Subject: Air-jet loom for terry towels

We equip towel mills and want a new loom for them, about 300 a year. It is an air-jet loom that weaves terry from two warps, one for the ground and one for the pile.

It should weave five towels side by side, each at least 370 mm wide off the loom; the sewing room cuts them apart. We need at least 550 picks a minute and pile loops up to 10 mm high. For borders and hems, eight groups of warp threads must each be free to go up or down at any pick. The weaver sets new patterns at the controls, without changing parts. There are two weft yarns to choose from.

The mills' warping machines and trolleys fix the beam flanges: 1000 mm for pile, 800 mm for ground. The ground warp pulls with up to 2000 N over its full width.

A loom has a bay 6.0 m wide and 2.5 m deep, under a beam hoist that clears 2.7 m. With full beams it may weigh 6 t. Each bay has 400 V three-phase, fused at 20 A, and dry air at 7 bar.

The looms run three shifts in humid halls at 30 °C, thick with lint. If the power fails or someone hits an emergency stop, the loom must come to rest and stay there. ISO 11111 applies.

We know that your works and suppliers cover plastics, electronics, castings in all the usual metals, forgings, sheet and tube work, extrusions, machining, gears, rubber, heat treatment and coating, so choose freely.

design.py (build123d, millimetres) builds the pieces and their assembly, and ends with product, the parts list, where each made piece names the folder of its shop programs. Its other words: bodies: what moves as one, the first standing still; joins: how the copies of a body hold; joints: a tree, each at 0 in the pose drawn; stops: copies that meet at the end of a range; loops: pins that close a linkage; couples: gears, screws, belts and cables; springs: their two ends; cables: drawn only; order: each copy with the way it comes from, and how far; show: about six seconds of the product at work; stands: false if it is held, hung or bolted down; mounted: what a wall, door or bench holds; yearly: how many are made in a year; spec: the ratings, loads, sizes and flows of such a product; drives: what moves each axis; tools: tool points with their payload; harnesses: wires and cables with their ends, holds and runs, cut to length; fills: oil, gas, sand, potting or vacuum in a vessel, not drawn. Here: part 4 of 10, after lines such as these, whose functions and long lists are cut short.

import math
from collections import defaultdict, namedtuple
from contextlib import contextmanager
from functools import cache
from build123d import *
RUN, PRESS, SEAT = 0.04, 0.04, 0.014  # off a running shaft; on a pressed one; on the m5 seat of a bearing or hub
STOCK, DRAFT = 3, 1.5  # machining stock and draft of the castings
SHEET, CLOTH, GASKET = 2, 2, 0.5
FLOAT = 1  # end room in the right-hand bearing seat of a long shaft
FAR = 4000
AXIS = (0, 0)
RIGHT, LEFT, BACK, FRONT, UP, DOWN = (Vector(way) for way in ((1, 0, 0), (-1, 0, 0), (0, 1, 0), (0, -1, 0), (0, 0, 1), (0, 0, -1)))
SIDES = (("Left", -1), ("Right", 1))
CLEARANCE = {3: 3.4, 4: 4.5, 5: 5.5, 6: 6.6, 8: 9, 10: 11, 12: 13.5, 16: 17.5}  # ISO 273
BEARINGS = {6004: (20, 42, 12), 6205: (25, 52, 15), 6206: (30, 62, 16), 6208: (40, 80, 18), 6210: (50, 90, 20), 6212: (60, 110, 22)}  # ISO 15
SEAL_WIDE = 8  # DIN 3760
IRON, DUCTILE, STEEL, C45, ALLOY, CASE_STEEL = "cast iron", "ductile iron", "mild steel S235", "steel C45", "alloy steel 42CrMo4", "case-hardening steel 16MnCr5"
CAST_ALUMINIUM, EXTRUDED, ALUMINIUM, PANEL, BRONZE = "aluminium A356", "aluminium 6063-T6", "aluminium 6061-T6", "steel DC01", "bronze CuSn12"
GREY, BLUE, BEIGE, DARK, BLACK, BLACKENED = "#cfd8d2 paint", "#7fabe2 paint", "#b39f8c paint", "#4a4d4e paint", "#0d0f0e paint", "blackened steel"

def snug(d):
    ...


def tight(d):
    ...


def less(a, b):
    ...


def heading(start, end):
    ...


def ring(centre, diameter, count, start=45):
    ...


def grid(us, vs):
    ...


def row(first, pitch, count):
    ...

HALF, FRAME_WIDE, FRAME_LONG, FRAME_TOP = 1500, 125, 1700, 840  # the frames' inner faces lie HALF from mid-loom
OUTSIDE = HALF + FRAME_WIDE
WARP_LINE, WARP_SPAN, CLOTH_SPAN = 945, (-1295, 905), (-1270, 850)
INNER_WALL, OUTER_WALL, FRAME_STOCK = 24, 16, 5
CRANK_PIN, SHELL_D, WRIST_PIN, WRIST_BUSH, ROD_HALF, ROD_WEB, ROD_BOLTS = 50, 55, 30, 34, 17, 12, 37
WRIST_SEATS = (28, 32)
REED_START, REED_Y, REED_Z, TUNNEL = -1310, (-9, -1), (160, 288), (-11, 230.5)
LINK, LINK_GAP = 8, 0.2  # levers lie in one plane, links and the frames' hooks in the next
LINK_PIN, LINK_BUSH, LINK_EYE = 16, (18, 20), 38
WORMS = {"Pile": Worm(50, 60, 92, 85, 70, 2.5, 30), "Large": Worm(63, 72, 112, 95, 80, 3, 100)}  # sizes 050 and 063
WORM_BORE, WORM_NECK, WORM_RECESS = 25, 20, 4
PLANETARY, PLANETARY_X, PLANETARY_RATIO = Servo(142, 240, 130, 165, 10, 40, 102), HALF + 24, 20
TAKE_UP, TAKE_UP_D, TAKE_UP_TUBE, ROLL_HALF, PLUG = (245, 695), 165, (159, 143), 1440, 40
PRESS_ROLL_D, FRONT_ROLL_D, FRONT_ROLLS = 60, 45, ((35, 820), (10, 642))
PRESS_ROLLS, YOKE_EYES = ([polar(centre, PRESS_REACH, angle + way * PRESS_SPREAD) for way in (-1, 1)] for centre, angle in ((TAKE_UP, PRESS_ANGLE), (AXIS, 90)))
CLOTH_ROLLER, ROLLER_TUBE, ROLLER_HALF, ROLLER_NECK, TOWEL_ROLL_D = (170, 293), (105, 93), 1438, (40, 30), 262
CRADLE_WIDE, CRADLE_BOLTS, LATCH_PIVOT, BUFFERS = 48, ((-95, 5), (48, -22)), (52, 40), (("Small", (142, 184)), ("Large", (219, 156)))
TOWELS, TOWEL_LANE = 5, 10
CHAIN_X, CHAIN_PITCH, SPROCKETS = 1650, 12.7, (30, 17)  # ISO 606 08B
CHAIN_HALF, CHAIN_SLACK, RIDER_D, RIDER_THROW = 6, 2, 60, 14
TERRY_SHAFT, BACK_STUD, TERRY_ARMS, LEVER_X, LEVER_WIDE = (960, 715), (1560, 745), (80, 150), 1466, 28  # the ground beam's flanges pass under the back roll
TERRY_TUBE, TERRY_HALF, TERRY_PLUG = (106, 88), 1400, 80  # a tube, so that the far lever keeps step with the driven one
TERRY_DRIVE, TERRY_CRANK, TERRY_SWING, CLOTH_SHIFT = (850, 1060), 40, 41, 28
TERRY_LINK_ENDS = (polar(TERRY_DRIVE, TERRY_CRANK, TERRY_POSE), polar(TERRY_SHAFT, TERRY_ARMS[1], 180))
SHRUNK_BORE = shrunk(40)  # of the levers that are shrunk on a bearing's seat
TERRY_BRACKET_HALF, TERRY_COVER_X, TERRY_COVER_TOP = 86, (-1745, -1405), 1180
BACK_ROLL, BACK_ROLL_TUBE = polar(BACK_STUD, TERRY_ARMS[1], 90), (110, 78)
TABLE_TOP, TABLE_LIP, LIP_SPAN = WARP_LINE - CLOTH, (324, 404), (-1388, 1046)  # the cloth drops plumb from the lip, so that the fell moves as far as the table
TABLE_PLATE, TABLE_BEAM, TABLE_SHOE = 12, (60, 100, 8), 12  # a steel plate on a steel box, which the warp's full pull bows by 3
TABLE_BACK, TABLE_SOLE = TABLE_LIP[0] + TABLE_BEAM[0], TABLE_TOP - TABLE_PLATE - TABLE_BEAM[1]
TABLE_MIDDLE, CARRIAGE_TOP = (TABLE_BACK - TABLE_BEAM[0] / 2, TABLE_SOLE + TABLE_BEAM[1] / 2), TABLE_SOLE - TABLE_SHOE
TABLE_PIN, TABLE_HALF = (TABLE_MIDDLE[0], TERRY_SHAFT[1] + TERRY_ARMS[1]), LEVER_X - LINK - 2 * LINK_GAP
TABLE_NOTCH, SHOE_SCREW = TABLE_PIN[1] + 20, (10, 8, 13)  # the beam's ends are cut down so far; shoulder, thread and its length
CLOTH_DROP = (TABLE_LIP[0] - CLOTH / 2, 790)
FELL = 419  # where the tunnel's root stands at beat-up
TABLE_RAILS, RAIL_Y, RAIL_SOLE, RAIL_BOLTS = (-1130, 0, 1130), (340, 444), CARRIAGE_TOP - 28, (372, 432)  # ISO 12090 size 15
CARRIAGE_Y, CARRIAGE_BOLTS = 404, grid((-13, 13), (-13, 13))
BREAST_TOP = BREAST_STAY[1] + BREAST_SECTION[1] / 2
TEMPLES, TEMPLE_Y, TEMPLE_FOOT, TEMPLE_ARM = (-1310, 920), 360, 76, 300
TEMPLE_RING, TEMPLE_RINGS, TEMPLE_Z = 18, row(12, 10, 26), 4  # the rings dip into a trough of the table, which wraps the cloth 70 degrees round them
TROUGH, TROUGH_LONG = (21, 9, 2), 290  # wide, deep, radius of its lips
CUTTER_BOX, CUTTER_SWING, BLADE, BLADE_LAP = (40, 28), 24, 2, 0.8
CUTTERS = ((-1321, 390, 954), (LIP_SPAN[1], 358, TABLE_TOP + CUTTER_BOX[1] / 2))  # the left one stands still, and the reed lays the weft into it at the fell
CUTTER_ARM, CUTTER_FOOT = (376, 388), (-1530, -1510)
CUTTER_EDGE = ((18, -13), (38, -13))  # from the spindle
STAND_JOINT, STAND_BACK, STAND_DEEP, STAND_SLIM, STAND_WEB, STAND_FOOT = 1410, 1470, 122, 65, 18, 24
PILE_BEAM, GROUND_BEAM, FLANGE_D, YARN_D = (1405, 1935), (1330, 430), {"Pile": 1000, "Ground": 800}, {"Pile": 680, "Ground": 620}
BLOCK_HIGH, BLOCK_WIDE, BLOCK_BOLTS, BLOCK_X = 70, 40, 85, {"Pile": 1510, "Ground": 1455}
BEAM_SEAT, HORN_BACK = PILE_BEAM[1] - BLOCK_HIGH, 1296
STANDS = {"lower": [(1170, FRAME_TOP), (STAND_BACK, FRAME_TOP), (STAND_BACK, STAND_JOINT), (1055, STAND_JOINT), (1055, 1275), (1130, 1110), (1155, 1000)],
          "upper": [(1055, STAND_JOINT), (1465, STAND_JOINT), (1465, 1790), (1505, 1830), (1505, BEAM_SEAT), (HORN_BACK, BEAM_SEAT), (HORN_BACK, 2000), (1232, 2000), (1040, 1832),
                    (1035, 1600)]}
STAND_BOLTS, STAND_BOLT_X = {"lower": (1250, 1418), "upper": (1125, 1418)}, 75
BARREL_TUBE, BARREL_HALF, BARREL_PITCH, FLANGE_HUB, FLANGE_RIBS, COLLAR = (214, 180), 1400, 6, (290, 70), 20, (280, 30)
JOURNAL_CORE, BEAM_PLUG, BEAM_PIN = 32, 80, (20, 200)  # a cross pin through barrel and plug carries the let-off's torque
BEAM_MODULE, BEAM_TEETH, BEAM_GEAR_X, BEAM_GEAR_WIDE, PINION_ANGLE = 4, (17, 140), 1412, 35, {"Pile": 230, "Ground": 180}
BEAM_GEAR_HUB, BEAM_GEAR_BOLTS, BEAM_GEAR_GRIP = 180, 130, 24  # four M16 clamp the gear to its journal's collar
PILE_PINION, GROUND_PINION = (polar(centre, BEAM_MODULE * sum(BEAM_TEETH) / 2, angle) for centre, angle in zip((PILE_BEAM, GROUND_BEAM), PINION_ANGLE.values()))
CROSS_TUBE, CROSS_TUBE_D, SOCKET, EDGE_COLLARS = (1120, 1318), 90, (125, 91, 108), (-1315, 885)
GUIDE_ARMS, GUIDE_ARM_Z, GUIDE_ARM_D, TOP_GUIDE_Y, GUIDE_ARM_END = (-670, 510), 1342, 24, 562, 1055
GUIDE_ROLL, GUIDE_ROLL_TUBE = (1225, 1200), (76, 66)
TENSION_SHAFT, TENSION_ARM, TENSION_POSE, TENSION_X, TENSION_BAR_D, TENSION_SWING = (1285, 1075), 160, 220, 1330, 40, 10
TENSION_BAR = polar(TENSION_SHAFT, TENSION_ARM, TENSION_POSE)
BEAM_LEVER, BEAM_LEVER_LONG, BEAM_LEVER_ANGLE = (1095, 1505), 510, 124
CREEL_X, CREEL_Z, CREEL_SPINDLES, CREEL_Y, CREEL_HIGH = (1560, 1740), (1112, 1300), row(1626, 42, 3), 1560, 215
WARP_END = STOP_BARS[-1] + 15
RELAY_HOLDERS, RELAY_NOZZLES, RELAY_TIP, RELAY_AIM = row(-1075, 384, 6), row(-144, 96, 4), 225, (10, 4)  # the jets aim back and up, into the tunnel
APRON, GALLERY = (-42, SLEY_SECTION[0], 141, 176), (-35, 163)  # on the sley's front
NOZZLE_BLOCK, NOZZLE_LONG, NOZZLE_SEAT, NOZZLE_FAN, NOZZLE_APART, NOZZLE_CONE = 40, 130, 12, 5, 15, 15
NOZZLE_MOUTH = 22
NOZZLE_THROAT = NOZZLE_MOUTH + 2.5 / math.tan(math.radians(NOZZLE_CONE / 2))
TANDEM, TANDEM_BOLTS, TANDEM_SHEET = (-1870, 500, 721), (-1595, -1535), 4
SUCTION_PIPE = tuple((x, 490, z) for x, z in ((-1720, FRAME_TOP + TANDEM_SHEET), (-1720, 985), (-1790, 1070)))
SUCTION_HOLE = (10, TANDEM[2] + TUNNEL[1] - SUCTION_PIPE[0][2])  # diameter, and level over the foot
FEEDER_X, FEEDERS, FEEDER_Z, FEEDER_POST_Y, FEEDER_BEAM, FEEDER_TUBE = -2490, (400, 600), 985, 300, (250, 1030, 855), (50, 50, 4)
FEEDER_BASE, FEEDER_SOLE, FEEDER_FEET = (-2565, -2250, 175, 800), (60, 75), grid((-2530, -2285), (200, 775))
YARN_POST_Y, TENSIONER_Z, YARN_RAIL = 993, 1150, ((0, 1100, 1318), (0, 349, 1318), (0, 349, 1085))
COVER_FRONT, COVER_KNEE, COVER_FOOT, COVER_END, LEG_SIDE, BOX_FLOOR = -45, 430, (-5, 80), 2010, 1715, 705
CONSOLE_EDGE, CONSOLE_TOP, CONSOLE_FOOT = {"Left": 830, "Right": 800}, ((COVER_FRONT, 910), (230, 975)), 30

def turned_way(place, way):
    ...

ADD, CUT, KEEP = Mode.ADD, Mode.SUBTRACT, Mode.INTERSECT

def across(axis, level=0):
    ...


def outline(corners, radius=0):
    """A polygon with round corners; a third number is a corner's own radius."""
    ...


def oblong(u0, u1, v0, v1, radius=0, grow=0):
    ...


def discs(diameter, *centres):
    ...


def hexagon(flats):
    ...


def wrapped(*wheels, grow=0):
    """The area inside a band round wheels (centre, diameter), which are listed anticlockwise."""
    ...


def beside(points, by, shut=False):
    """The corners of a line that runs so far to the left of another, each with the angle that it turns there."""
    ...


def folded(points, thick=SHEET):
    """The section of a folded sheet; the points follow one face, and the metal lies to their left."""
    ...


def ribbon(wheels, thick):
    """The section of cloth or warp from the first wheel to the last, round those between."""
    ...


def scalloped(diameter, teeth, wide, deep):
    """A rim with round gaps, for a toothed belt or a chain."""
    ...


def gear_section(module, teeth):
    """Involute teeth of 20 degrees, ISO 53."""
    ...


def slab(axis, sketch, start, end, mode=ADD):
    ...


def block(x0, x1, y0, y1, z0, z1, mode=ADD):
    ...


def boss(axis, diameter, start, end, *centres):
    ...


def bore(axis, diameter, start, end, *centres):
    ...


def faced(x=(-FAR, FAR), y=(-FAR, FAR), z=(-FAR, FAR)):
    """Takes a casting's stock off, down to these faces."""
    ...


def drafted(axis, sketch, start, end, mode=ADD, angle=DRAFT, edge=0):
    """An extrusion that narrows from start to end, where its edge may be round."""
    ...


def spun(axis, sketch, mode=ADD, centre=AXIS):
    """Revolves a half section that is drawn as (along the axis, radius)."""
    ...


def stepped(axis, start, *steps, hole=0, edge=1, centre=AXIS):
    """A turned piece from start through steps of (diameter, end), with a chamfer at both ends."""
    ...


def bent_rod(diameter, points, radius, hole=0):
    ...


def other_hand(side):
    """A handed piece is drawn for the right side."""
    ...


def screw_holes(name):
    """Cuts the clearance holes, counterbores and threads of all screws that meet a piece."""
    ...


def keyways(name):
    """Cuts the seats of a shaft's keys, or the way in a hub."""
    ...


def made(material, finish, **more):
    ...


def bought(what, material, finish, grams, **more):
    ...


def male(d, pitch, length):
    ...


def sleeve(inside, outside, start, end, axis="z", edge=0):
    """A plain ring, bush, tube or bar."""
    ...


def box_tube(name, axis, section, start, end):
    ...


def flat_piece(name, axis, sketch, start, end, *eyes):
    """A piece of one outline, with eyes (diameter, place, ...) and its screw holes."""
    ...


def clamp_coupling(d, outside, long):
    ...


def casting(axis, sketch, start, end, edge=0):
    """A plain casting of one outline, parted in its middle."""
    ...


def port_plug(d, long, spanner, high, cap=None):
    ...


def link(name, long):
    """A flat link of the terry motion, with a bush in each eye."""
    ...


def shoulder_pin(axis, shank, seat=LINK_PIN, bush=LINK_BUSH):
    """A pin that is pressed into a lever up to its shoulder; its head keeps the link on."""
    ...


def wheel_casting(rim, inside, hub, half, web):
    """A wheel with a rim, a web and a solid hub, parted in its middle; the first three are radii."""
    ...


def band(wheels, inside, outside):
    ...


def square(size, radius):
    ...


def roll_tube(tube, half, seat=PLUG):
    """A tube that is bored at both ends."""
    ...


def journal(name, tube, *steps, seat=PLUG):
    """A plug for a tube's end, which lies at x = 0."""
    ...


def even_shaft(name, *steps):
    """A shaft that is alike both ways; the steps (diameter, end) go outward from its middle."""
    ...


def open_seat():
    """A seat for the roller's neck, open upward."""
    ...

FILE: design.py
@made(C45, "steel")
def make_roller_drive_shaft():
    with BuildPart() as shaft:
        stepped("x", -30, (snug(30), SEAL_WIDE + 16), (38, FRAME_WIDE - 18), (snug(30), CHAIN_X + 39 - HALF))  # the outer bearing floats
        keyways("Roller drive shaft")
        screw_holes("Roller drive shaft")
    return shaft.part


def cradle_casting():
    with BuildPart() as cradle:
        drafted("x", outline([(-130, -22), (-40, -42), (72, -42), (72, 60), (34, 60), (28, 30), (-130, 48)], 12), -STOCK, CRADLE_WIDE + STOCK)
    return cradle.part


@made(IRON, GREY)
def make_roller_cradle():
    with BuildPart() as cradle:
        add(cradle_casting())
        faced((0, CRADLE_WIDE))
        slab("x", open_seat(), HALF - ROLLER_HALF - ROLLER_NECK[1] - 1, CRADLE_WIDE, CUT)
        screw_holes("Roller cradle")
    return cradle.part


@made(STEEL, BLACKENED)
def make_roller_latch():
    """Swung over the roller's neck, and clamped by its screw."""
    corners = [(-24, 20.5), (68, 20.5), (68, 100), (-20, 138), (-72, 92), (-60, 80), (-16, 116), (40, 90), (40, 48), (-24, 42)]
    return flat_piece("Roller latch", "x", outline(corners, 7), 0, LINK)


def buffer(d):
    with BuildPart() as piece:
        spun("z", outline([(-16, 0), (-16, 5), (0, 5), (0, d / 2), (36, d / 2, 6), (36, 0)]))
    return piece.part


@bought("rubber buffer 70 x 36, stud M10", "rubber", "black rubber", 190, threads=male(10, 1.5, 16))
def make_small_buffer():
    return buffer(70)


@bought("rubber buffer 90 x 36, stud M10", "rubber", "black rubber", 300, threads=male(10, 1.5, 16))
def make_large_buffer():
    return buffer(90)


def sprocket_d(teeth):
    return CHAIN_PITCH / math.sin(math.pi / teeth)


def sprocket(name, teeth, d, *hub):
    with BuildPart() as wheel:
        slab("x", scalloped(sprocket_d(teeth), teeth, 8.5, 4), -3.6, 3.6)
        stepped("x", *hub)
        bore("x", d, -FAR, FAR)
        keyways(name)
    return wheel.part


@bought("sprocket 08B-1, 30 teeth, bore 40 with keyway", C45, BLACKENED, 1200)
def make_take_up_sprocket():
    return sprocket("Take-up sprocket", SPROCKETS[0], 40, -20, (70, 20))


@bought("friction torque limiter 40 N m with sprocket 08B-1, 17 teeth, bore 30", C45, BLACKENED, 900)
def make_slipping_clutch():
    return sprocket("Slipping clutch", SPROCKETS[1], 30, OUTSIDE - CHAIN_X, (40, -14), (54, 26), (46, 40))


@bought("roller chain 08B-1, 88 links", C45, BLACKENED, 780)
def make_roller_chain():
    """The links are drawn as one band"""
    wheels = ((AXIS, sprocket_d(SPROCKETS[0])), (less(CLOTH_ROLLER, TAKE_UP), sprocket_d(SPROCKETS[1])))
    with BuildPart() as chain:
        slab("x", band(wheels, -CHAIN_HALF, CHAIN_HALF), -7, 7)
        slab("x", wrapped(*wheels), -3.9, 3.9, CUT)
    return chain.part


@bought("eccentric chain tensioner 60 for 08B, with glide ring and clamping stud M10", "UHMW-PE", "green plastic", 140, threads=male(10, 1.5, 14))
def make_chain_rider():
    with BuildPart() as rider:
        add(port_plug(10, 14, 24, CHAIN_X - OUTSIDE - 9))
        boss("z", RIDER_D, CHAIN_X - OUTSIDE - 9, CHAIN_X - OUTSIDE + 9, (RIDER_THROW, 0))
    return rider.part


def yarn(what, grams):
    return bought(what, "fabric", "#efe9d6 fabric", grams, prop=True)


def towels(section):
    """Towels side by side, with lanes that have no pile between them."""
    pitch = (CLOTH_SPAN[1] - CLOTH_SPAN[0] + TOWEL_LANE) / TOWELS
    with BuildPart() as cloth:
        slab("x", section(CLOTH / 4), *CLOTH_SPAN)
        for x in row(CLOTH_SPAN[0], pitch, TOWELS):
            slab("x", section(CLOTH), x, x + pitch - TOWEL_LANE)
    return cloth.part


@yarn("terry cloth on the table", 120)
def make_fell_cloth():
    """The temples hold it out to the warp's width; it draws in as it drops to the take-up roll."""
    (wide, _, lip), (left, right) = TROUGH, trough_spans()
    fell, nose, drop = ((FELL, WARP_LINE - CLOTH / 2), 0), ((TABLE_LIP[0] + 8, TABLE_TOP - 8), 16), (CLOTH_DROP, 0)
    back, front = (((TEMPLE_Y + way * (wide / 2 + lip), TABLE_TOP - lip), 2 * lip) for way in (1, -1))
    with BuildPart() as cloth:
        add(towels(lambda thick: ribbon([fell, nose, drop], thick)))
        faced((left[1] - 10, right[0] + 10))
        for span in ((WARP_SPAN[0], left[1] - 10), (right[0] + 10, WARP_SPAN[1])):
            slab("x", ribbon([fell, back, ((TEMPLE_Y, TABLE_TOP + TEMPLE_Z), -TEMPLE_RING), front, nose, drop], CLOTH), *span)
        for edge, hem, (_, hand) in zip(WARP_SPAN, CLOTH_SPAN, SIDES):
            slab("y", outline([(edge + hand, TABLE_TOP - TABLE_PLATE), (edge + hand, CLOTH_DROP[1]), (hem, CLOTH_DROP[1])]), 0, FAR, CUT)
    return cloth.part


@yarn("terry cloth on the rolls", 1600)
def make_towel_cloth():
    wheels = [(less(CLOTH_DROP, (0, CLOTH)), 0), (TAKE_UP, -TAKE_UP_D), (PRESS_ROLLS[0], PRESS_ROLL_D), *((centre, FRONT_ROLL_D) for centre in FRONT_ROLLS),
              (CLOTH_ROLLER, -TOWEL_ROLL_D)]
    return towels(lambda thick: ribbon(wheels, thick))


@yarn("terry cloth, wound up", 24000)
def make_towel_roll():
    return towels(lambda thick: discs(TOWEL_ROLL_D - 4 * (CLOTH - thick)) - discs(ROLLER_TUBE[0]))


# ================================================================ Terry motion and cloth table
@made(STEEL, "steel")
def make_terry_shaft():
    return roll_tube(TERRY_TUBE, TERRY_HALF, TERRY_PLUG)


@made(C45, "steel")
def make_terry_journal():
    """Shrunk into the tube; both have the seat for the driven lever, which the left one carries."""
    steps = (70, PLANETARY_X - PLANETARY.reach - TERRY_HALF), (snug(40), HALF + BEARINGS[6208][2] - TERRY_HALF)
    return journal("Terry journal", TERRY_TUBE, (TERRY_TUBE[0] - 8, 6), *steps, seat=TERRY_PLUG)


@made(STEEL, BLACKENED)
def make_terry_lever():
    return flat_piece("Terry lever", "x", wrapped((AXIS, 76), ((0, TERRY_ARMS[1]), LINK_EYE)), 0, LEVER_WIDE, (SHRUNK_BORE,), (LINK_PIN, *grid([0], TERRY_ARMS)))


@made(STEEL, BLACKENED)
def make_terry_crank():
    return flat_piece("Terry crank", "x", wrapped((AXIS, 72), ((TERRY_CRANK, 0), LINK_EYE)), 0, LEVER_WIDE, (40,), (LINK_PIN, (TERRY_CRANK, 0)))


@made(STEEL, BLACKENED)
def make_back_roll_arm():
    short, long = grid([0], TERRY_ARMS)
    return flat_piece("Back roll arm", "x", wrapped((AXIS, 62), (long, 56)), 0, LEVER_WIDE, (WRIST_BUSH,), (LINK_PIN, short), (30, long))


@made(STEEL, BLACKENED)
def make_terry_link():
    return link("Terry link", math.dist(*TERRY_LINK_ENDS))


@made(STEEL, BLACKENED)
def make_table_link():
    return link("Table link", TERRY_SHAFT[0] - TABLE_PIN[0])


@made(STEEL, BLACKENED)
def make_back_roll_link():
    return link("Back roll link", math.dist(BACK_STUD, TERRY_SHAFT))


@made(CASE_STEEL, "steel")
def make_terry_pin():
    return shoulder_pin("x", LEVER_WIDE)


def back_roll_stud():
    with BuildPart() as stud:
        stepped("x", -5, (38, -LINK_GAP), (WRIST_PIN - RUN, HALF - LEVER_X), (tight(WRIST_SEATS[0]), HALF + INNER_WALL - LEVER_X))
    return stud.part


@made(CASE_STEEL, "steel")
def make_back_roll_stud():
    return back_roll_stud()


@bought("load pin 30, 5 kN, with amplifier, 24 V, CAN", "stainless steel 420", "steel", 330)
def make_load_pin():
    """The right pivot of the back roll. It weighs the ground warp's pull, by which the let-off is governed."""
    return back_roll_stud()


@made(STEEL, "chrome")
def make_back_roll():
    return roll_tube(BACK_ROLL_TUBE, ROLL_HALF, BEARINGS[6208][2])


@made(C45, "steel")
def make_back_roll_axle():
    return even_shaft("Back roll axle", (48, ROLL_HALF - BEARINGS[6208][2]), (snug(40), LEVER_X), (tight(30), LEVER_X + LEVER_WIDE))


def terry_bracket_casting():
    face, top = HALF - PLANETARY_X - STOCK - 2, TERRY_DRIVE[1] + TERRY_BRACKET_HALF
    corners = [(-FRAME_WIDE, FRAME_TOP - 5, 0), (5, FRAME_TOP - 5, 0), (5, top), (face, top), (face, FRAME_TOP + 120, 40), (-50, FRAME_TOP + 27, 10), (-FRAME_WIDE, FRAME_TOP + 27)]
    return casting("y", outline(corners, 4), -TERRY_BRACKET_HALF, TERRY_BRACKET_HALF)


@made(IRON, GREY)
def make_terry_bracket():
    with BuildPart() as bracket:
        add(terry_bracket_casting())
        faced((-FAR, 0), z=(FRAME_TOP, FAR))
        block(-FAR, HALF - PLANETARY_X, -FAR, FAR, TERRY_DRIVE[1] - 80, FAR, CUT)
        bore("x", PLANETARY.spigot, -FAR, 0, (0, TERRY_DRIVE[1]))
        screw_holes("Terry bracket")
    return bracket.part


@made(PANEL, GREY)
def make_terry_cover():
    outer, inner = ([(half, WARP_LINE - 8), (half, top, radius), (-half, top, radius), (-half, WARP_LINE - 8)]
                    for half, top, radius in ((TERRY_BRACKET_HALF + SHEET, TERRY_COVER_TOP, 9 * SHEET), (TERRY_BRACKET_HALF, TERRY_COVER_TOP - SHEET, 8 * SHEET)))
    return flat_piece("Terry cover", "x", outline(outer + inner[::-1]), *TERRY_COVER_X)


def table_section():
    """A plate with a round nose, and a lip toward the fell, under which the relay nozzles pass."""
    (front, back), sole = TABLE_LIP, TABLE_TOP - TABLE_PLATE
    return outline([(front, sole), (TABLE_BACK - 4, sole), (TABLE_BACK + 2, TABLE_TOP - 6), (back, TABLE_TOP - 6, 2), (back, TABLE_TOP, 2), (front, TABLE_TOP, 8)])


def trough_section():
    wide, deep, lip = TROUGH
    side = [(wide / 2, -deep, deep - lip - 1), (wide / 2, 0, lip), (wide, 0, 0), (wide, 5, 0)]
    return outline([(TEMPLE_Y + way * y, TABLE_TOP + z, r) for way in (1, -1) for y, z, r in side[::way]])


def trough_spans():
    return [sorted((x, x - hand * TROUGH_LONG)) for x, (_, hand) in zip(TEMPLES, SIDES)]


def temple_window():
    """The right temple stands on the beam, in this window of the plate."""
    return TEMPLES[1] - 6, TEMPLES[1] + TEMPLE_FOOT + 3, TEMPLE_Y - 15, TEMPLE_Y + 15


def cutter_room():
    return -HALF, TEMPLES[0], CUTTER_ARM[0] - 2, HALF, TABLE_NOTCH, HALF


@made(STEEL, "chrome")
def make_cloth_table():
    with BuildPart() as table:
        slab("x", table_section(), TEMPLES[0] + STOCK + 2, LIP_SPAN[1] - 6)
        slab("z", oblong(*temple_window(), 5.1), TABLE_TOP - TABLE_PLATE, TABLE_TOP, CUT)
        for span in trough_spans():
            slab("x", trough_section(), *span, CUT)
        screw_holes("Cloth table")
    return table.part


@made(STEEL, "chrome")
def make_table_beam():
    with BuildPart() as beam:
        add(Pos(0, *TABLE_MIDDLE) * box_tube(None, "x", TABLE_BEAM, -TABLE_HALF + LEVER_WIDE, TABLE_HALF - LEVER_WIDE))
        for end, (_, hand) in zip(LIP_SPAN, SIDES):
            block(end, hand * FAR, 0, FAR, TABLE_NOTCH, FAR, CUT)
        block(*cutter_room(), CUT)
        screw_holes("Table beam")
    return beam.part


@made(STEEL, "chrome")
def make_table_lug():
    """It shuts the beam's end, and takes a link's pin."""
    half = TABLE_BEAM[0] / 2
    return flat_piece("Table lug", "x", oblong(-half, half, TABLE_SOLE - TABLE_PIN[1], TABLE_NOTCH - TABLE_PIN[1], 6), -LEVER_WIDE, 0, (LINK_PIN,))


@made(C45, BLACKENED)
def make_table_shoe():
    """The beam swivels on it about a shoulder screw, so that its bow puts no twist on the carriage."""
    return flat_piece("Table shoe", "z", oblong(-20, 20, TABLE_MIDDLE[0] - 20, CARRIAGE_Y + 20, 4), 0, TABLE_SHOE, (SHOE_SCREW[0], (0, TABLE_MIDDLE[0])))


@bought("shoulder screw ISO 7379, 10 x 12, M8", ALLOY, BLACKENED, 22, threads=male(SHOE_SCREW[1], 1.25, SHOE_SCREW[2]))
def make_shoe_screw():
    d, thread, deep = SHOE_SCREW
    with BuildPart() as screw:
        stepped("z", -deep, (thread, 0), (d - RUN, TABLE_SHOE), (16, TABLE_SHOE + 7), edge=0.5)
        slab("z", hexagon(5), TABLE_SHOE + 3, TABLE_SHOE + 7, CUT)
    return screw.part


@made(STEEL, GREY)
def make_rail_seat():
    """The weft cables pass under its front end."""
    (front, back), gate = RAIL_Y, BREAST_TOP + 18
    return flat_piece("Rail seat", "x", outline([(front, RAIL_SOLE), (front, gate), (front + 24, gate, 6), (front + 24, BREAST_TOP), (back, BREAST_TOP), (back, RAIL_SOLE)]), -10, 10)


GUIDEWAY = "linear guide size 15, rail 104 long, with one sealed carriage"


@bought(GUIDEWAY, "bearing steel 100Cr6", "steel", 160)
def make_table_rail():
    side = [(7.5, 0), (7.5, 6), (5.5, 8), (7.5, 10), (7.5, 15)]
    return flat_piece("Table rail", "y", outline([*side, *((-x, z) for x, z in side[::-1])]), *RAIL_Y)


@bought(GUIDEWAY, "bearing steel 100Cr6", "steel", 180)
def make_table_carriage():
    side = [(7.55, 15.05), (7.55, 10), (5.55, 8), (7.55, 6), (7.55, 4.3), (17, 4.3), (17, CARRIAGE_TOP - RAIL_SOLE)]
    return flat_piece("Table carriage", "y", outline([*side, *((-x, z) for x, z in side[::-1])]), CARRIAGE_Y - 30, CARRIAGE_Y + 30)


def temple_casting():
    """A foot with an arm, which shields the rings."""
    under = TEMPLE_Z + TEMPLE_RING / 2 + 4
    corners = [(-STOCK, -STOCK - TABLE_PLATE, 0), (TEMPLE_FOOT, -STOCK - TABLE_PLATE, 0), (TEMPLE_FOOT, 38), (-60, 40, 60), (-TEMPLE_ARM, 30), (-TEMPLE_ARM, under), (-STOCK, under)]
    return casting("y", outline(corners, 3), -13, 13)


@made(CAST_ALUMINIUM, BLACK)
def make_temple():
    with BuildPart() as temple:
        add(temple_casting())
        faced(z=(-TABLE_PLATE, FAR))
        block(-2 * STOCK, 0, -FAR, FAR, -FAR, TEMPLE_Z + TEMPLE_RING / 2, CUT)  # the cylinder's seat
        screw_holes("Temple")
    return temple.part

@bought("temple cylinder 18 x 272 with 26 needle rings, stud M10", "brass C360", "brass", 480, threads=male(10, 1.5, 14))
def make_temple_cylinder():
    with BuildPart() as cylinder:
        stepped("z", -14, (10, 0), (14, TEMPLE_RINGS[0]), *(each for z in TEMPLE_RINGS for each in ((TEMPLE_RING, z + 7), (TEMPLE_RING - 3, z + 10))), edge=0.5)
    return cylinder.part


SOLENOID = "rotary solenoid 28 x 40, 24 V, 12 W, 25 degrees, 0.3 N m, with return spring"


@bought(SOLENOID, STEEL, BLACK, 190)
def make_cutter_solenoid():
    return flat_piece("Cutter solenoid", "x", square(CUTTER_BOX[1], 2), -CUTTER_BOX[0], 0, (6.1,))


def spindle_flat():
    return discs(6) & oblong(-2, 3, -3, 3)


@bought(SOLENOID, C45, "steel", 10)
def make_cutter_spindle():
    with BuildPart() as spindle:
        stepped("x", -CUTTER_BOX[0] - 2, (10, -CUTTER_BOX[0] - 0.05), (6, 2 * BLADE - LINK_GAP), edge=0)
        block(BLADE + RUN, 2 * BLADE, -4, -2, -4, 4, CUT)
        screw_holes("Cutter spindle")
    return spindle.part


def blade(name, corners, way, eye, lap=0):
    """A blade whose edge is bevelled toward the face that the other one slides on; the metal lies that way from the edge."""
    (start, level), (end, _) = (less(point, (0, lap)) for point in CUTTER_EDGE)
    with BuildPart() as piece:
        slab("x", outline(corners), 0, way * BLADE)
        slab("x", eye, 0, way * BLADE, CUT)
        slab("y", outline([(0, level), (way * BLADE, level), (way * BLADE, level + way * BLADE)]), start, end, CUT)
        screw_holes(name)
    return piece.part


@made("tool steel O1", "steel")
def make_fixed_blade():
    return blade("Fixed blade", [(-13, -13, 2), (15, -13), (17, -19), (38, -17), *CUTTER_EDGE[::-1], (13, 13, 2), (-13, 13, 2)], -1, discs(CLEARANCE[6]))


@made("tool steel O1", "steel")
def make_moving_blade():
    edge = [less(point, (0, BLADE_LAP)) for point in CUTTER_EDGE]
    return blade("Moving blade", [(-5.5, -5.5, 4), (8, -5.5), *edge, (38, -9), (4, 5.5, 4), (-5.5, 5.5, 4)], 1, spindle_flat(), BLADE_LAP)


@made(STEEL, GREY)
def make_cutter_arm():
    """It reaches in from the left frame, between the table's end and the main nozzles."""
    (x, _, z), heel, under = CUTTERS[0], CUTTER_FOOT[0] - 10, TABLE_PIN[1] + 23
    seat, start = z - CUTTER_BOX[1] / 2, x - CUTTER_BOX[0] - 4
    corners = [(heel, FRAME_TOP), (12 - HALF, FRAME_TOP), (30 - HALF, under, 3), (x - 4, under), (x - 4, seat), (start, seat), (start - 35, under + 22, 20), (4 - HALF, under + 22, 12),
               (-HALF, FRAME_TOP + 16, 3), (heel, FRAME_TOP + 16)]
    return flat_piece("Cutter arm", "y", outline(corners), *CUTTER_ARM)


# ================================================================ Stands and beams
def stand_rooms(side, which):
    """The pockets between a stand's ribs."""
    if which == "lower":
        rib = 1316 if side == "Right" else 1372
        return [outline([(1152, 1060), (1192, 1060), (1192, 1383), (1064, 1383), (1064, 1280)], 12), oblong(1204, rib - 6, 867, 1383, 12), oblong(rib + 6, 1456, 867, 1383, 12)]
    rooms = [oblong(*span, *level, 12) for span in ((1060, 1192), (1204, 1310), (1322, 1456)) for level in ((1437, 1560), (1572, 1750))]
    return [*rooms, oblong(1322, 1456, 1762, 1830, 12), outline([(1052, 1762), (1192, 1762), (1192, 1948), (1052, 1824)], 12),
            outline([(1204, 1762), (1284, 1762), (1284, 1988), (1236, 1988), (1204, 1960)], 12)]


@cache
def stand_casting(side, which):
    with BuildPart() as piece:
        drafted("x", outline([corner for corner, _ in beside(STANDS[which], -6, True)], 6), -STOCK, STAND_DEEP, angle=1.1)
        for room in stand_rooms(side, which):
            drafted("x", room, STAND_DEEP, STAND_WEB, CUT, 1.1, 5)
        if which == "lower":
            drafted("x", discs(76, GUIDE_ROLL), STAND_WEB - 1, 28)
            drafted("x", Pos(*TENSION_SHAFT) * (square(152, 10) if side == "Left" else discs(104)), STAND_WEB - 1, 28)
        else:
            slab("y", outline([(STAND_DEEP, 1600), (FAR, 1600), (FAR, FAR), (STAND_SLIM, FAR), (STAND_SLIM, 1690)]), 0, FAR, CUT)
        if (side, which) == ("Left", "upper"):
            drafted("x", discs(120, PILE_PINION), STAND_WEB - 1, FRAME_WIDE + STOCK)
            drafted("x", discs(62, PILE_PINION), FRAME_WIDE + STOCK, 28, CUT)
        other_hand(side)
    return piece.part


def stand_seats(side, which):
    """Milled seats in a stand's pockets: each with its floor."""
    foot, (y, z) = STANDS[which][0][1] + STAND_FOOT, TENSION_SHAFT
    seats = [((y - 30, y + 30, foot, foot + 40), STAND_BOLT_X - 22) for y in STAND_BOLTS[which]]
    return seats + [((y - 77, y + 77, z - 77, z + 77), PLANETARY_X - HALF)] * ((side, which) == ("Left", "lower"))


def beam_stand(side, which):
    hand, lower = dict(SIDES)[side], which == "lower"
    bores = {("Left", "lower"): [(TENSION_SHAFT, PLANETARY.spigot, 30)], ("Right", "lower"): [(TENSION_SHAFT, 80, 18 + FLOAT), (TENSION_SHAFT, 70, 21)],
             ("Left", "upper"): [(PILE_PINION, 62, 16), (PILE_PINION, 52, 30)]}.get((side, which), []) + [(GUIDE_ROLL, 52, 15 + FLOAT * (hand > 0)), (GUIDE_ROLL, 44, 18)] * lower
    with BuildPart() as piece:
        add(stand_casting(side, which))
        faced((0, hand * FRAME_WIDE), (0, STAND_BACK if lower else FAR), (FRAME_TOP, STAND_JOINT) if lower else (STAND_JOINT, FAR))
        if not lower:
            block(-FAR, FAR, HORN_BACK, FAR, BEAM_SEAT, FAR, CUT)
        for seat, floor in stand_seats(side, which):
            slab("x", oblong(*seat, 10), hand * floor, hand * FRAME_WIDE, CUT)
        for centre, d, deep in bores:
            bore("x", d, 0, hand * deep, centre)
        screw_holes(f"{side} {which} stand")
    return piece.part


@made(IRON, GREY)
def make_left_lower_stand():
    return beam_stand("Left", "lower")


@made(IRON, GREY)
def make_right_lower_stand():
    return beam_stand("Right", "lower")


@made(IRON, GREY)
def make_left_upper_stand():
    return beam_stand("Left", "upper")


@made(IRON, GREY)
def make_right_upper_stand():
    return beam_stand("Right", "upper")


@made(STEEL, "steel")
def make_cross_tube():
    return sleeve(CROSS_TUBE_D - 12, CROSS_TUBE_D, 2 - HALF, HALF - 2, "x")


def tube_collar(name, d, long):
    with BuildPart() as collar:
        stepped("x", -long, (d, 0), hole=CROSS_TUBE_D + LINK_GAP / 2)
        screw_holes(name)
    return collar.part


@made(STEEL, GREY)
def make_tube_socket():
    return tube_collar("Tube socket", *SOCKET[:2])


@made(ALUMINIUM, "aluminium")
def make_edge_collar():
    return tube_collar("Edge collar", CROSS_TUBE_D + 24, 24)


def guide_clamp_casting():
    with BuildPart() as clamp:
        drafted("x", outline([(-60, -60, 55), (60, -60, 58), (60, 60, 58), (-60, 60, 40), (-105, 46, 4), (-105, 2, 4), (-60, 2, 4)]), -20 - STOCK, 20 + STOCK)
        drafted("x", discs(CROSS_TUBE_D - 2 * STOCK), 20 + STOCK, -20 - STOCK, CUT)
    return clamp.part


@made(IRON, GREY)
def make_guide_clamp():
    with BuildPart() as clamp:
        add(guide_clamp_casting())
        faced((-20, 20))
        bore("x", CROSS_TUBE_D + LINK_GAP / 2, -20, 20)
        bore("y", GUIDE_ARM_D, -FAR, GUIDE_ARM_END + 2 - CROSS_TUBE[0], (0, GUIDE_ARM_Z - CROSS_TUBE[1]))
        screw_holes("Guide clamp")
    return clamp.part


@made(C45, "chrome")
def make_guide_arm():
    return sleeve(0, tight(GUIDE_ARM_D), 0, GUIDE_ARM_END - TOP_GUIDE_Y + 6, "y", 1)


@made(ALUMINIUM, GREY)
def make_top_guide():
    """It hangs before the first heald frame's spacer, and keeps the frames from swaying."""
    return flat_piece("Top guide", "y", outline([(-22, -22, 20), (50, -22), (50, -182), (110, -182), (110, 22), (-22, 22, 20)], 5), 0, 15, (GUIDE_ARM_D,))


@made(STEEL, "chrome")
def make_pile_guide_roll():
    return roll_tube(GUIDE_ROLL_TUBE, ROLL_HALF)


@made(C45, "steel")
def make_guide_roll_journal():
    return journal("Guide roll journal", GUIDE_ROLL_TUBE, (32, HALF - ROLL_HALF), (snug(25), HALF - ROLL_HALF + 15))


@made(C45, "steel")
def make_tension_shaft():
    with BuildPart() as shaft:
        stepped("x", PLANETARY.reach + 1 - PLANETARY_X, (snug(40), -TENSION_X), (48, TENSION_X), (snug(40), HALF + BEARINGS[6208][2]))
        keyways("Tension shaft")
    return shaft.part


@made(STEEL, BLACKENED)
def make_tension_arm():
    return flat_piece("Tension arm", "x", wrapped((AXIS, 72), ((TENSION_ARM, 0), 50)), 0, LEVER_WIDE, (SHRUNK_BORE,), (30, (TENSION_ARM, 0)))


@made(ALUMINIUM, "aluminium")
def make_tension_bar():
    return even_shaft("Tension bar", (TENSION_BAR_D, TENSION_X), (tight(30), TENSION_X + LEVER_WIDE))


@bought("rigid clamp coupling, bore 40, 72 x 90, 700 N m", C45, BLACKENED, 1900)
def make_tension_coupling():
    return clamp_coupling(40, 72, 90)


def barrel_thread(start, end, outside=False):
    return {"male": outside, "d": BARREL_TUBE[0], "pitch": BARREL_PITCH, "from": (start, 0, 0), "to": (end, 0, 0)}


@made(ALUMINIUM, "aluminium", threads=[barrel_thread(-BARREL_HALF, WARP_SPAN[0] + 20, True), barrel_thread(BARREL_HALF, WARP_SPAN[1] - 20, True)])
def make_beam_barrel():
    with BuildPart() as barrel:
        add(roll_tube(BARREL_TUBE, BARREL_HALF, BEAM_PLUG))
        bore("z", BEAM_PIN[0], -FAR, FAR, *((hand * (BARREL_HALF - BEAM_PLUG / 2), 0) for _, hand in SIDES))
    return barrel.part


@cache
def flange_casting(which):
    """A disc with a hub, a rim, two rings and radial ribs."""
    rim, (hub, high), core = FLANGE_D[which] / 2, (FLANGE_HUB[0] / 2, FLANGE_HUB[1]), BARREL_TUBE[0] / 2 - 8
    rings = [corner for share, top in ((0.47, 40), (0.7, 32)) for r in [share * rim] for corner in ((12, r - 6), (top, r - 5), (top, r + 5), (12, r + 6))]
    with BuildPart() as rib:
        drafted("x", oblong(hub - 10, rim - 10, -7, 7), 0, high)
        slab("z", outline([(0, hub - 10), (high - 4, hub - 10), (22, rim - 10), (0, rim - 10)]), -10, 10, KEEP)
    with BuildPart() as flange:
        spun("x", outline([(-4, core), (high + 4, core + 2), (high + 4, hub), (12, hub + 2), *rings, (12, rim - 24), (28, rim - 23), (28, rim + 3), (-4, rim + 4)]))
        add([Rot(angle, 0, 0) * rib.part for angle in row(180 / FLANGE_RIBS, 360 / FLANGE_RIBS, FLANGE_RIBS)])
    return flange.part


def beam_flange(which):
    with BuildPart() as flange:
        add(flange_casting(which))
        slab("x", discs(FLANGE_D[which]), 0, FLANGE_HUB[1], KEEP)
        bore("x", BARREL_TUBE[0], 0, FLANGE_HUB[1])
    return flange.part


@made(CAST_ALUMINIUM, "#62655f paint", threads=[barrel_thread(0, FLANGE_HUB[1])])
def make_pile_flange():
    return beam_flange("Pile")


@made(CAST_ALUMINIUM, "#62655f paint", threads=[barrel_thread(0, FLANGE_HUB[1])])
def make_ground_flange():
    return beam_flange("Ground")


@made(ALUMINIUM, "aluminium", threads=[barrel_thread(0, COLLAR[1])])
def make_flange_collar():
    """A lock nut with holes for a pin spanner."""
    with BuildPart() as collar:
        stepped("x", 0, COLLAR, hole=BARREL_TUBE[0], edge=2)
        bore("x", 12, 15, COLLAR[1], *ring(AXIS, 250, 4))
    return collar.part


def beam_journal(which, end):
    gear, seat = BEAM_GEAR_X - BARREL_HALF, BLOCK_X[which] + 9 - BARREL_HALF
    with BuildPart() as piece:
        add(journal(f"{which} journal", BARREL_TUBE, (BARREL_TUBE[0] - 14, gear), (snug(65), seat), (snug(60), end - BARREL_HALF), seat=BEAM_PLUG))
        bore("x", JOURNAL_CORE, -BEAM_PLUG, end - BARREL_HALF - JOURNAL_CORE / 2)
        bore("z", BEAM_PIN[0], -FAR, FAR, (-BEAM_PLUG / 2, 0))
    return piece.part


@made(DUCTILE, BLACKENED)
def make_pile_journal():
    return beam_journal("Pile", 1682)


@made(DUCTILE, BLACKENED)
def make_ground_journal():
    return beam_journal("Ground", HALF - 8)


def beam_gear_casting():
    rim = BEAM_MODULE * (BEAM_TEETH[1] / 2 + 1)
    return wheel_casting(rim, rim - 32, BEAM_GEAR_HUB / 2, BEAM_GEAR_WIDE / 2, 7)


@made(IRON, "cast iron")
def make_beam_gear():
    with BuildPart() as gear:
        add(beam_gear_casting())
        slab("x", gear_section(BEAM_MODULE, BEAM_TEETH[1]), -BEAM_GEAR_WIDE / 2, BEAM_GEAR_WIDE / 2, KEEP)
        bore("x", 65, -FAR, FAR)
        screw_holes("Beam gear")
    return gear.part


@made(C45, "steel")
def make_let_off_pinion():
    end = HALF - BEAM_GEAR_X
    with BuildPart() as pinion:
        stepped("x", 0, (40, 4), (54, end))
        slab("x", gear_section(BEAM_MODULE, BEAM_TEETH[0]), end - BEAM_GEAR_WIDE, end)
        bore("x", 30, 0, end)
        keyways("Let-off pinion")
    return pinion.part


@made(C45, "steel")
def make_let_off_shaft():
    with BuildPart() as shaft:
        stepped("x", -FRAME_WIDE - 85, (WORM_BORE - RUN / 2, WORMS["Large"].proud - FRAME_WIDE), (38, -16), (snug(30), HALF - BEAM_GEAR_X - 1))
        keyways("Let-off shaft")
        screw_holes("Let-off shaft")
    return shaft.part


def beam_block_casting():
    toe, sole = BLOCK_BOLTS + 19, -BLOCK_HIGH - STOCK - 1
    side = [(toe, sole, 0), (toe, 30 - BLOCK_HIGH, 4), (70, 30 - BLOCK_HIGH, 3), (70, 70, 68)]
    with BuildPart() as piece:
        drafted("x", outline([*side, *((-y, z, r) for y, z, r in side[::-1])]), BLOCK_WIDE + STOCK, -STOCK)
        drafted("x", discs(90), -STOCK, BLOCK_WIDE + STOCK, CUT)
    return piece.part


@made(IRON, GREY)
def make_beam_block():
    with BuildPart() as piece:
        add(beam_block_casting())
        faced((0, BLOCK_WIDE), z=(-BLOCK_HIGH, FAR))
        bore("x", 110, 0, BLOCK_WIDE - 9)
        bore("x", 96, 0, BLOCK_WIDE)
        screw_holes("Beam block")
    return piece.part


@made(STEEL, GREY)
def make_beam_saddle():
    return flat_piece("Beam saddle", "x", oblong(-BLOCK_BOLTS - 20, BLOCK_BOLTS + 20, -BLOCK_HIGH - 60, -BLOCK_HIGH), -50, 0)


@made(PANEL, GREY)
def make_gear_guard():
    """It covers the nip of a let-off pinion."""
    deep = HALF - BEAM_GEAR_X + 18
    return flat_piece("Gear guard", "z", folded([(0, 85), (0, 50), (deep, 50), (deep, -90)]), -80, 80)


@yarn("pile warp on its beam, cotton", 250000)
def make_pile_yarn():
    return sleeve(BARREL_TUBE[0], YARN_D["Pile"], *WARP_SPAN, "x")


@yarn("ground warp on its beam, cotton", 205000)
def make_ground_yarn():
    return sleeve(BARREL_TUBE[0], YARN_D["Ground"], *WARP_SPAN, "x")


def warp_sheet(level, *wheels):
    with BuildPart() as warp:
        slab("x", ribbon([*wheels, ((WARP_END, level), 0)], CLOTH), WARP_SPAN[0] + 2, WARP_SPAN[1] - 2)
    return warp.part


@yarn("sheet of pile warp, cotton", 200)
def make_pile_warp():
    return warp_sheet(WARP_LINE + CLOTH, (PILE_BEAM, -YARN_D["Pile"]), (GUIDE_ROLL, GUIDE_ROLL_TUBE[0]), (TENSION_BAR, -TENSION_BAR_D))


@yarn("sheet of ground warp, cotton", 200)
def make_ground_warp():
    return warp_sheet(WARP_LINE - CLOTH / 2, (GROUND_BEAM, YARN_D["Ground"]), (BACK_ROLL, BACK_ROLL_TUBE[0]))


@made(STEEL, GREY)
def make_beam_lever():
    return flat_piece("Beam lever", "x", oblong(-18, BEAM_LEVER_LONG + 12, -20, 20, 8), -10, 0)


@made(PANEL, GREY)
def make_selvedge_creel():
    with BuildPart() as creel:
        slab("x", folded([(CREEL_Y + 30, CREEL_Z[1]), (STAND_BACK, CREEL_Z[1]), (STAND_BACK, CREEL_Z[0])], 4), *CREEL_X)
        block(CREEL_X[0] + 50, FAR, 0, FAR, 0, CREEL_Z[1] - 35, CUT)
        screw_holes("Selvedge creel")
    return creel.part


@made("brass C360", "brass")
def make_creel_spindle():
    return flat_piece("Creel spindle", "z", discs(12), 0, CREEL_HIGH)


@made(STEEL, GREY)
def make_creel_rail():
    """It ties the spindles' heads; the catch cords leave through its eye."""
    return flat_piece("Creel rail", "z", oblong(-26, 150, -14, 14, 12), 0, 8, (16, (134, 0)))


@bought("spool of catch cord 40 x 128", "fabric", "white fabric", 90, prop=True)
def make_creel_bobbin():
    with BuildPart() as bobbin:
        stepped("z", 0, (18, 30), (40, 128), hole=12.2)
    return bobbin.part


# ================================================================ Weft
@made(ALUMINIUM, "aluminium")
def make_relay_holder():
    """A gallery leads from the hose to four nozzles."""
    half, (y, z) = RELAY_NOZZLES[-1] + 14, GALLERY
    with BuildPart() as holder:
        block(-half, half, *APRON)
        bore("x", 5, -half, half - 10, GALLERY)
        bore("z", 4, z, APRON[3], *grid(RELAY_NOZZLES, [y]))
        screw_holes("Relay holder")
    return holder.part


@made("stainless steel 303", "stainless steel")
def make_relay_nozzle():
    foot = GALLERY[1] + 3
    with BuildPart() as nozzle:
        stepped("z", foot, (4 + PRESS / 2, RELAY_TIP), edge=0.6)
        bore("z", 2.5, foot, RELAY_TIP - 2)
        extrude(Pos(0, 0, RELAY_TIP - 3.5) * Rot(0, 90 - RELAY_AIM[1], 0) * discs(1.5), 3, mode=CUT)
    return nozzle.part


@bought("solenoid valve 2/2 for relay nozzles, 24 V, 6 W, 7 bar, inlet G1/4, push-in 6", "aluminium", BLACK, 140, threads=male(13.157, 1.337, 6))
def make_relay_valve():
    with BuildPart() as valve:
        slab("z", square(30, 4), 0, 44)
        boss("z", 13.157, -6, 0)
        boss("x", 12, 0, 24, (0, 25))
    return valve.part


@bought("push-in elbow M8x1 for tube 6, full bore", "brass C360", "chrome", 10, threads=male(8, 1, 4))
def make_hose_elbow():
    with BuildPart() as fitting:
        stepped("z", -4, (8, 0), (12, 16), edge=0.5)
        boss("x", 10, 0, 14, (0, 10))
        bore("z", 4.5, -4, 12.5)
        bore("x", 4, 0, 14, (0, 10))
    return fitting.part


def nozzle_axes():
    """Both nozzles of a block aim at the reed's tunnel; each axis is x of its place."""
    return [Pos(0, TUNNEL[0] + way * NOZZLE_APART, TUNNEL[1]) * Rot(0, 0, -way * NOZZLE_FAN) for way in (-1, 1)]


@made(ALUMINIUM, "aluminium")
def make_nozzle_block():
    (front, back, low, _), (y, z) = APRON, TUNNEL
    with BuildPart() as piece:
        slab("x", outline([(front, low), (back, low), (back, z - 14, 8), (2 * y - front, z - 14), (2 * y - front, z + 14), (front, z + 14)]), 0, NOZZLE_BLOCK)
        with Locations(*nozzle_axes()):
            Cylinder(NOZZLE_SEAT / 2, 3 * NOZZLE_BLOCK, rotation=(0, 90, 0), mode=CUT)
        screw_holes("Nozzle block")
    return piece.part


@made("stainless steel 303", "stainless steel")
def make_nozzle_tube():
    """The air speeds up in the cone round the needle's tip, and draws the yarn down the tube."""
    mouth, throat = NOZZLE_MOUTH, NOZZLE_THROAT
    with BuildPart() as tube:
        stepped("x", mouth, (NOZZLE_SEAT + PRESS / 2, 46), (6, NOZZLE_LONG), hole=4, edge=0.5)
        spun("x", outline([(mouth, 0), (throat, 0), (throat, 2), (mouth, 4.5)]), CUT)
    return tube.part


@made("stainless steel 303", "stainless steel")
def make_nozzle_needle():
    """Its tip reaches through the throat: the ring of 4.5 mm2 round it is the narrowest place of the air's way."""
    seat, tip = (NOZZLE_SEAT + PRESS / 2) / 2, round(NOZZLE_THROAT) + 1
    with BuildPart() as needle:
        spun("x", outline([(-5, 1), (-5, seat), (12, seat), (12, 2.5), (24, 2.5), (36, 1.6), (tip, 1.6), (tip, 1)]))
    return needle.part


@made(STEEL, GREY)
def make_tandem_bracket():
    (x, y, z), end = TANDEM, TANDEM_BOLTS[1] + 20
    face, top = y + APRON[1], z + APRON[3]
    with BuildPart() as bracket:
        slab("x", folded([(face, top), (face, FRAME_TOP), (face + 70, FRAME_TOP)], TANDEM_SHEET), x, end)
        screw_holes("Tandem bracket")
    return bracket.part


@made(STEEL, GREY)
def make_suction_pipe():
    """Both wefts run through its cross hole; a jet in its foot draws a faulty pick out of the shed and blows it away."""
    with BuildPart() as pipe:
        bent_rod(20, [less(point, SUCTION_PIPE[0]) for point in SUCTION_PIPE], 60, 16)
        bore("x", SUCTION_HOLE[0], -12, 12, (0, SUCTION_HOLE[1]))
    return pipe.part


@bought("optical weft feeler, 24 V, PNP, with holder", "aluminium", BLACK, 60)
def make_weft_feeler():
    (front, back, low, _), (y, z) = APRON, TUNNEL
    return flat_piece("Weft feeler", "x", outline([(front, low), (back, low), (back, z - 10), (y - 7, z - 6), (y - 7, z + 20, 4), (front, z + 20, 8)]), -13, 13)


@made(STEEL, GREY)
def make_feeder_base():
    return flat_piece("Feeder base", "z", oblong(*FEEDER_BASE, 10), *FEEDER_SOLE)


@made(STEEL, BEIGE)
def make_feeder_post():
    return box_tube("Feeder post", "z", FEEDER_TUBE, FEEDER_SOLE[1], FEEDER_BEAM[2] - FEEDER_TUBE[1] / 2)


@made(STEEL, GREY)
def make_feeder_beam():
    return box_tube("Feeder beam", "y", FEEDER_TUBE, *FEEDER_BEAM[:2])


@bought("levelling foot 70, stud M12", STEEL, BLACK, 260, threads=male(12, 1.75, 15))
def make_levelling_foot():
    with BuildPart() as foot:
        stepped("z", -15, (12, FEEDER_SOLE[0] - 24), (70, FEEDER_SOLE[0]))
        slab("z", hexagon(18), 0, 10)
    return foot.part


@bought("star knob 50 with stud M8 x 62", "PA6", "black plastic", 55, threads=male(8, 1.25, 62))
def make_star_knob():
    with BuildPart() as knob:
        stepped("z", -62, (8, 0), (22, 16), edge=0.5)
        slab("z", scalloped(50, 7, 14, 5), 14, 32)
    return knob.part


FEEDER = "weft feeder for air-jet looms, 0.2 kW, 400 V, 2000 m/min, with its drive and stopper magnet"


@bought(FEEDER, "aluminium", "#8d918c paint", 6500)
def make_feeder_body():
    sole = FEEDER_BEAM[2] + FEEDER_TUBE[1] / 2 - FEEDER_Z
    with BuildPart() as body:
        spun("x", outline([(-176, 0), (-176, 52, 16), (-60, 68, 40), (-12, 80), (-12, 15), (20, 15), (20, 0)]))
        slab("x", scalloped(124, 8, 26, 10), 20, 130)  # drum
        stepped("x", 128, (80, 150), edge=2)
        slab("z", oblong(-80, -14, -24, 24, 6), sole, -40)
        slab("z", oblong(-80, 24, -24, 24, 6), sole, sole + 18)
        screw_holes("Feeder body")
    return body.part


@bought(FEEDER, "PA6", "#e8741a plastic", 400)
def make_feeder_rotor():
    with BuildPart() as rotor:
        spun("x", outline([(-11.9, 15.05), (-11.9, 82), (8, 82, 4), (19.9, 68), (19.9, 15.05)]))
        bore("x", 6, -12, 20, (72, 0))
    return rotor.part


@bought(FEEDER, "ABS", "#3f9be0 plastic", 800)
def make_feeder_top():
    with BuildPart() as top:
        slab("y", outline([(-160, 40), (-20, 40), (-20, 85), (170, 85), (170, 98), (110, 104), (104, 124), (40, 124), (30, 104), (-40, 102), (-160, 72)], 3), -28, 28)
        slab("z", oblong(60, 166, -26, 26, 10), 64, 85)  # stopper
        block(156, 166, -8, 8, 0, 70)
        stepped("x", 156, (44, 200), hole=24, edge=2)
        add(make_feeder_body(), mode=CUT)
    return top.part


@made(STEEL, "zinc steel")
def make_yarn_post():
    foot, top = FEEDER_BEAM[2] + FEEDER_TUBE[1] / 2, YARN_RAIL[0][2]
    with BuildPart() as post:
        stepped("z", foot, (44, foot + 90), (30, top + 24))
        bore("y", 14 + RUN / 2, -20, 20, (0, top))
        screw_holes("Yarn post")
    return post.part


@made(STEEL, "zinc steel")
def make_yarn_rail():
    with BuildPart() as rail:
        bent_rod(14, YARN_RAIL, 36)
    return rail.part


@bought("yarn tensioner with clamp for rod 14", "PA6", "black plastic", 120)
def make_yarn_tensioner():
    return flat_piece("Yarn tensioner", "z", oblong(-22, 22, -36, 70, 8), -20, 20, (14,))


@bought("balloon disc 120 with ceramic eye", "acrylic", "white plastic", 40)
def make_balloon_disc():
    return flat_piece("Balloon disc", "x", discs(120, (85, 10)), -25, -22, (8, (85, 10)))


# ================================================================ Covers and consoles
def tray(corners, flanges, plane=Plane.XY):
    """A sheet whose sides, counted anticlockwise, are folded up to those heights."""
    relief = 2 * SHEET + 0.5
    sides = [(plane.location * Pos(*a) * Rot(0, 0, heading(a, b)), math.dist(a, b), high) for a, b, high in zip(corners, [*corners[1:], corners[0]], flanges) if high]
    extrude(plane * outline(corners), SHEET, plane.z_dir)
    for place, long, _ in sides:
        extrude(place * oblong(-relief, long + relief, -relief, relief), SHEET, plane.z_dir, mode=CUT)
    for place, long, high in sides:
        along = turned_way(place, RIGHT)
        extrude(place * across("x", relief).location * folded([(0, high), (0, 0), (2 * relief, 0)]), long - 2 * relief, along)
        extrude(place * across("x", SHEET + LINK_GAP).location * oblong(0, SHEET, relief + 1, high), long - 2 * (SHEET + LINK_GAP), along)


def box_corners(u0, u1, v0, v1):
    return [(u0, v0), (u1, v0), (u1, v1), (u0, v1)]


def cover_line(side):
    return [(COVER_FRONT, CONSOLE_EDGE[side]), (COVER_FRONT, COVER_KNEE), COVER_FOOT]


def inside(points):
    """The edge of a cheek that is welded into a folded sheet."""
    return [(*point, SHEET * bool(turn)) for point, turn in beside(points, SHEET)]


def console_place():
    return Pos(0, *CONSOLE_TOP[0]) * Rot(heading(*CONSOLE_TOP), 0, 0)


def console_line(low):
    return [(CONSOLE_TOP[1][0], low), *CONSOLE_TOP[::-1]]


@made(PANEL, GREY)
def make_left_front_cover():
    return flat_piece("Left front cover", "x", folded(cover_line("Left")), -COVER_END, SHEET - HALF)


@made(PANEL, GREY)
def make_right_front_cover():
    top = (COVER_FRONT, CONSOLE_EDGE["Right"])
    with BuildPart() as cover:
        slab("x", folded(cover_line("Right")), HALF - SHEET, LEG_SIDE)
        slab("x", folded([top, (COVER_FRONT, BOX_FLOOR), (CONSOLE_TOP[1][0] - SHEET, BOX_FLOOR)]), LEG_SIDE + SHEET, COVER_END)
        slab("x", folded([top, (COVER_FRONT, BOX_FLOOR + 4 * SHEET)]), LEG_SIDE, LEG_SIDE + SHEET)
        screw_holes("Right front cover")
    return cover.part
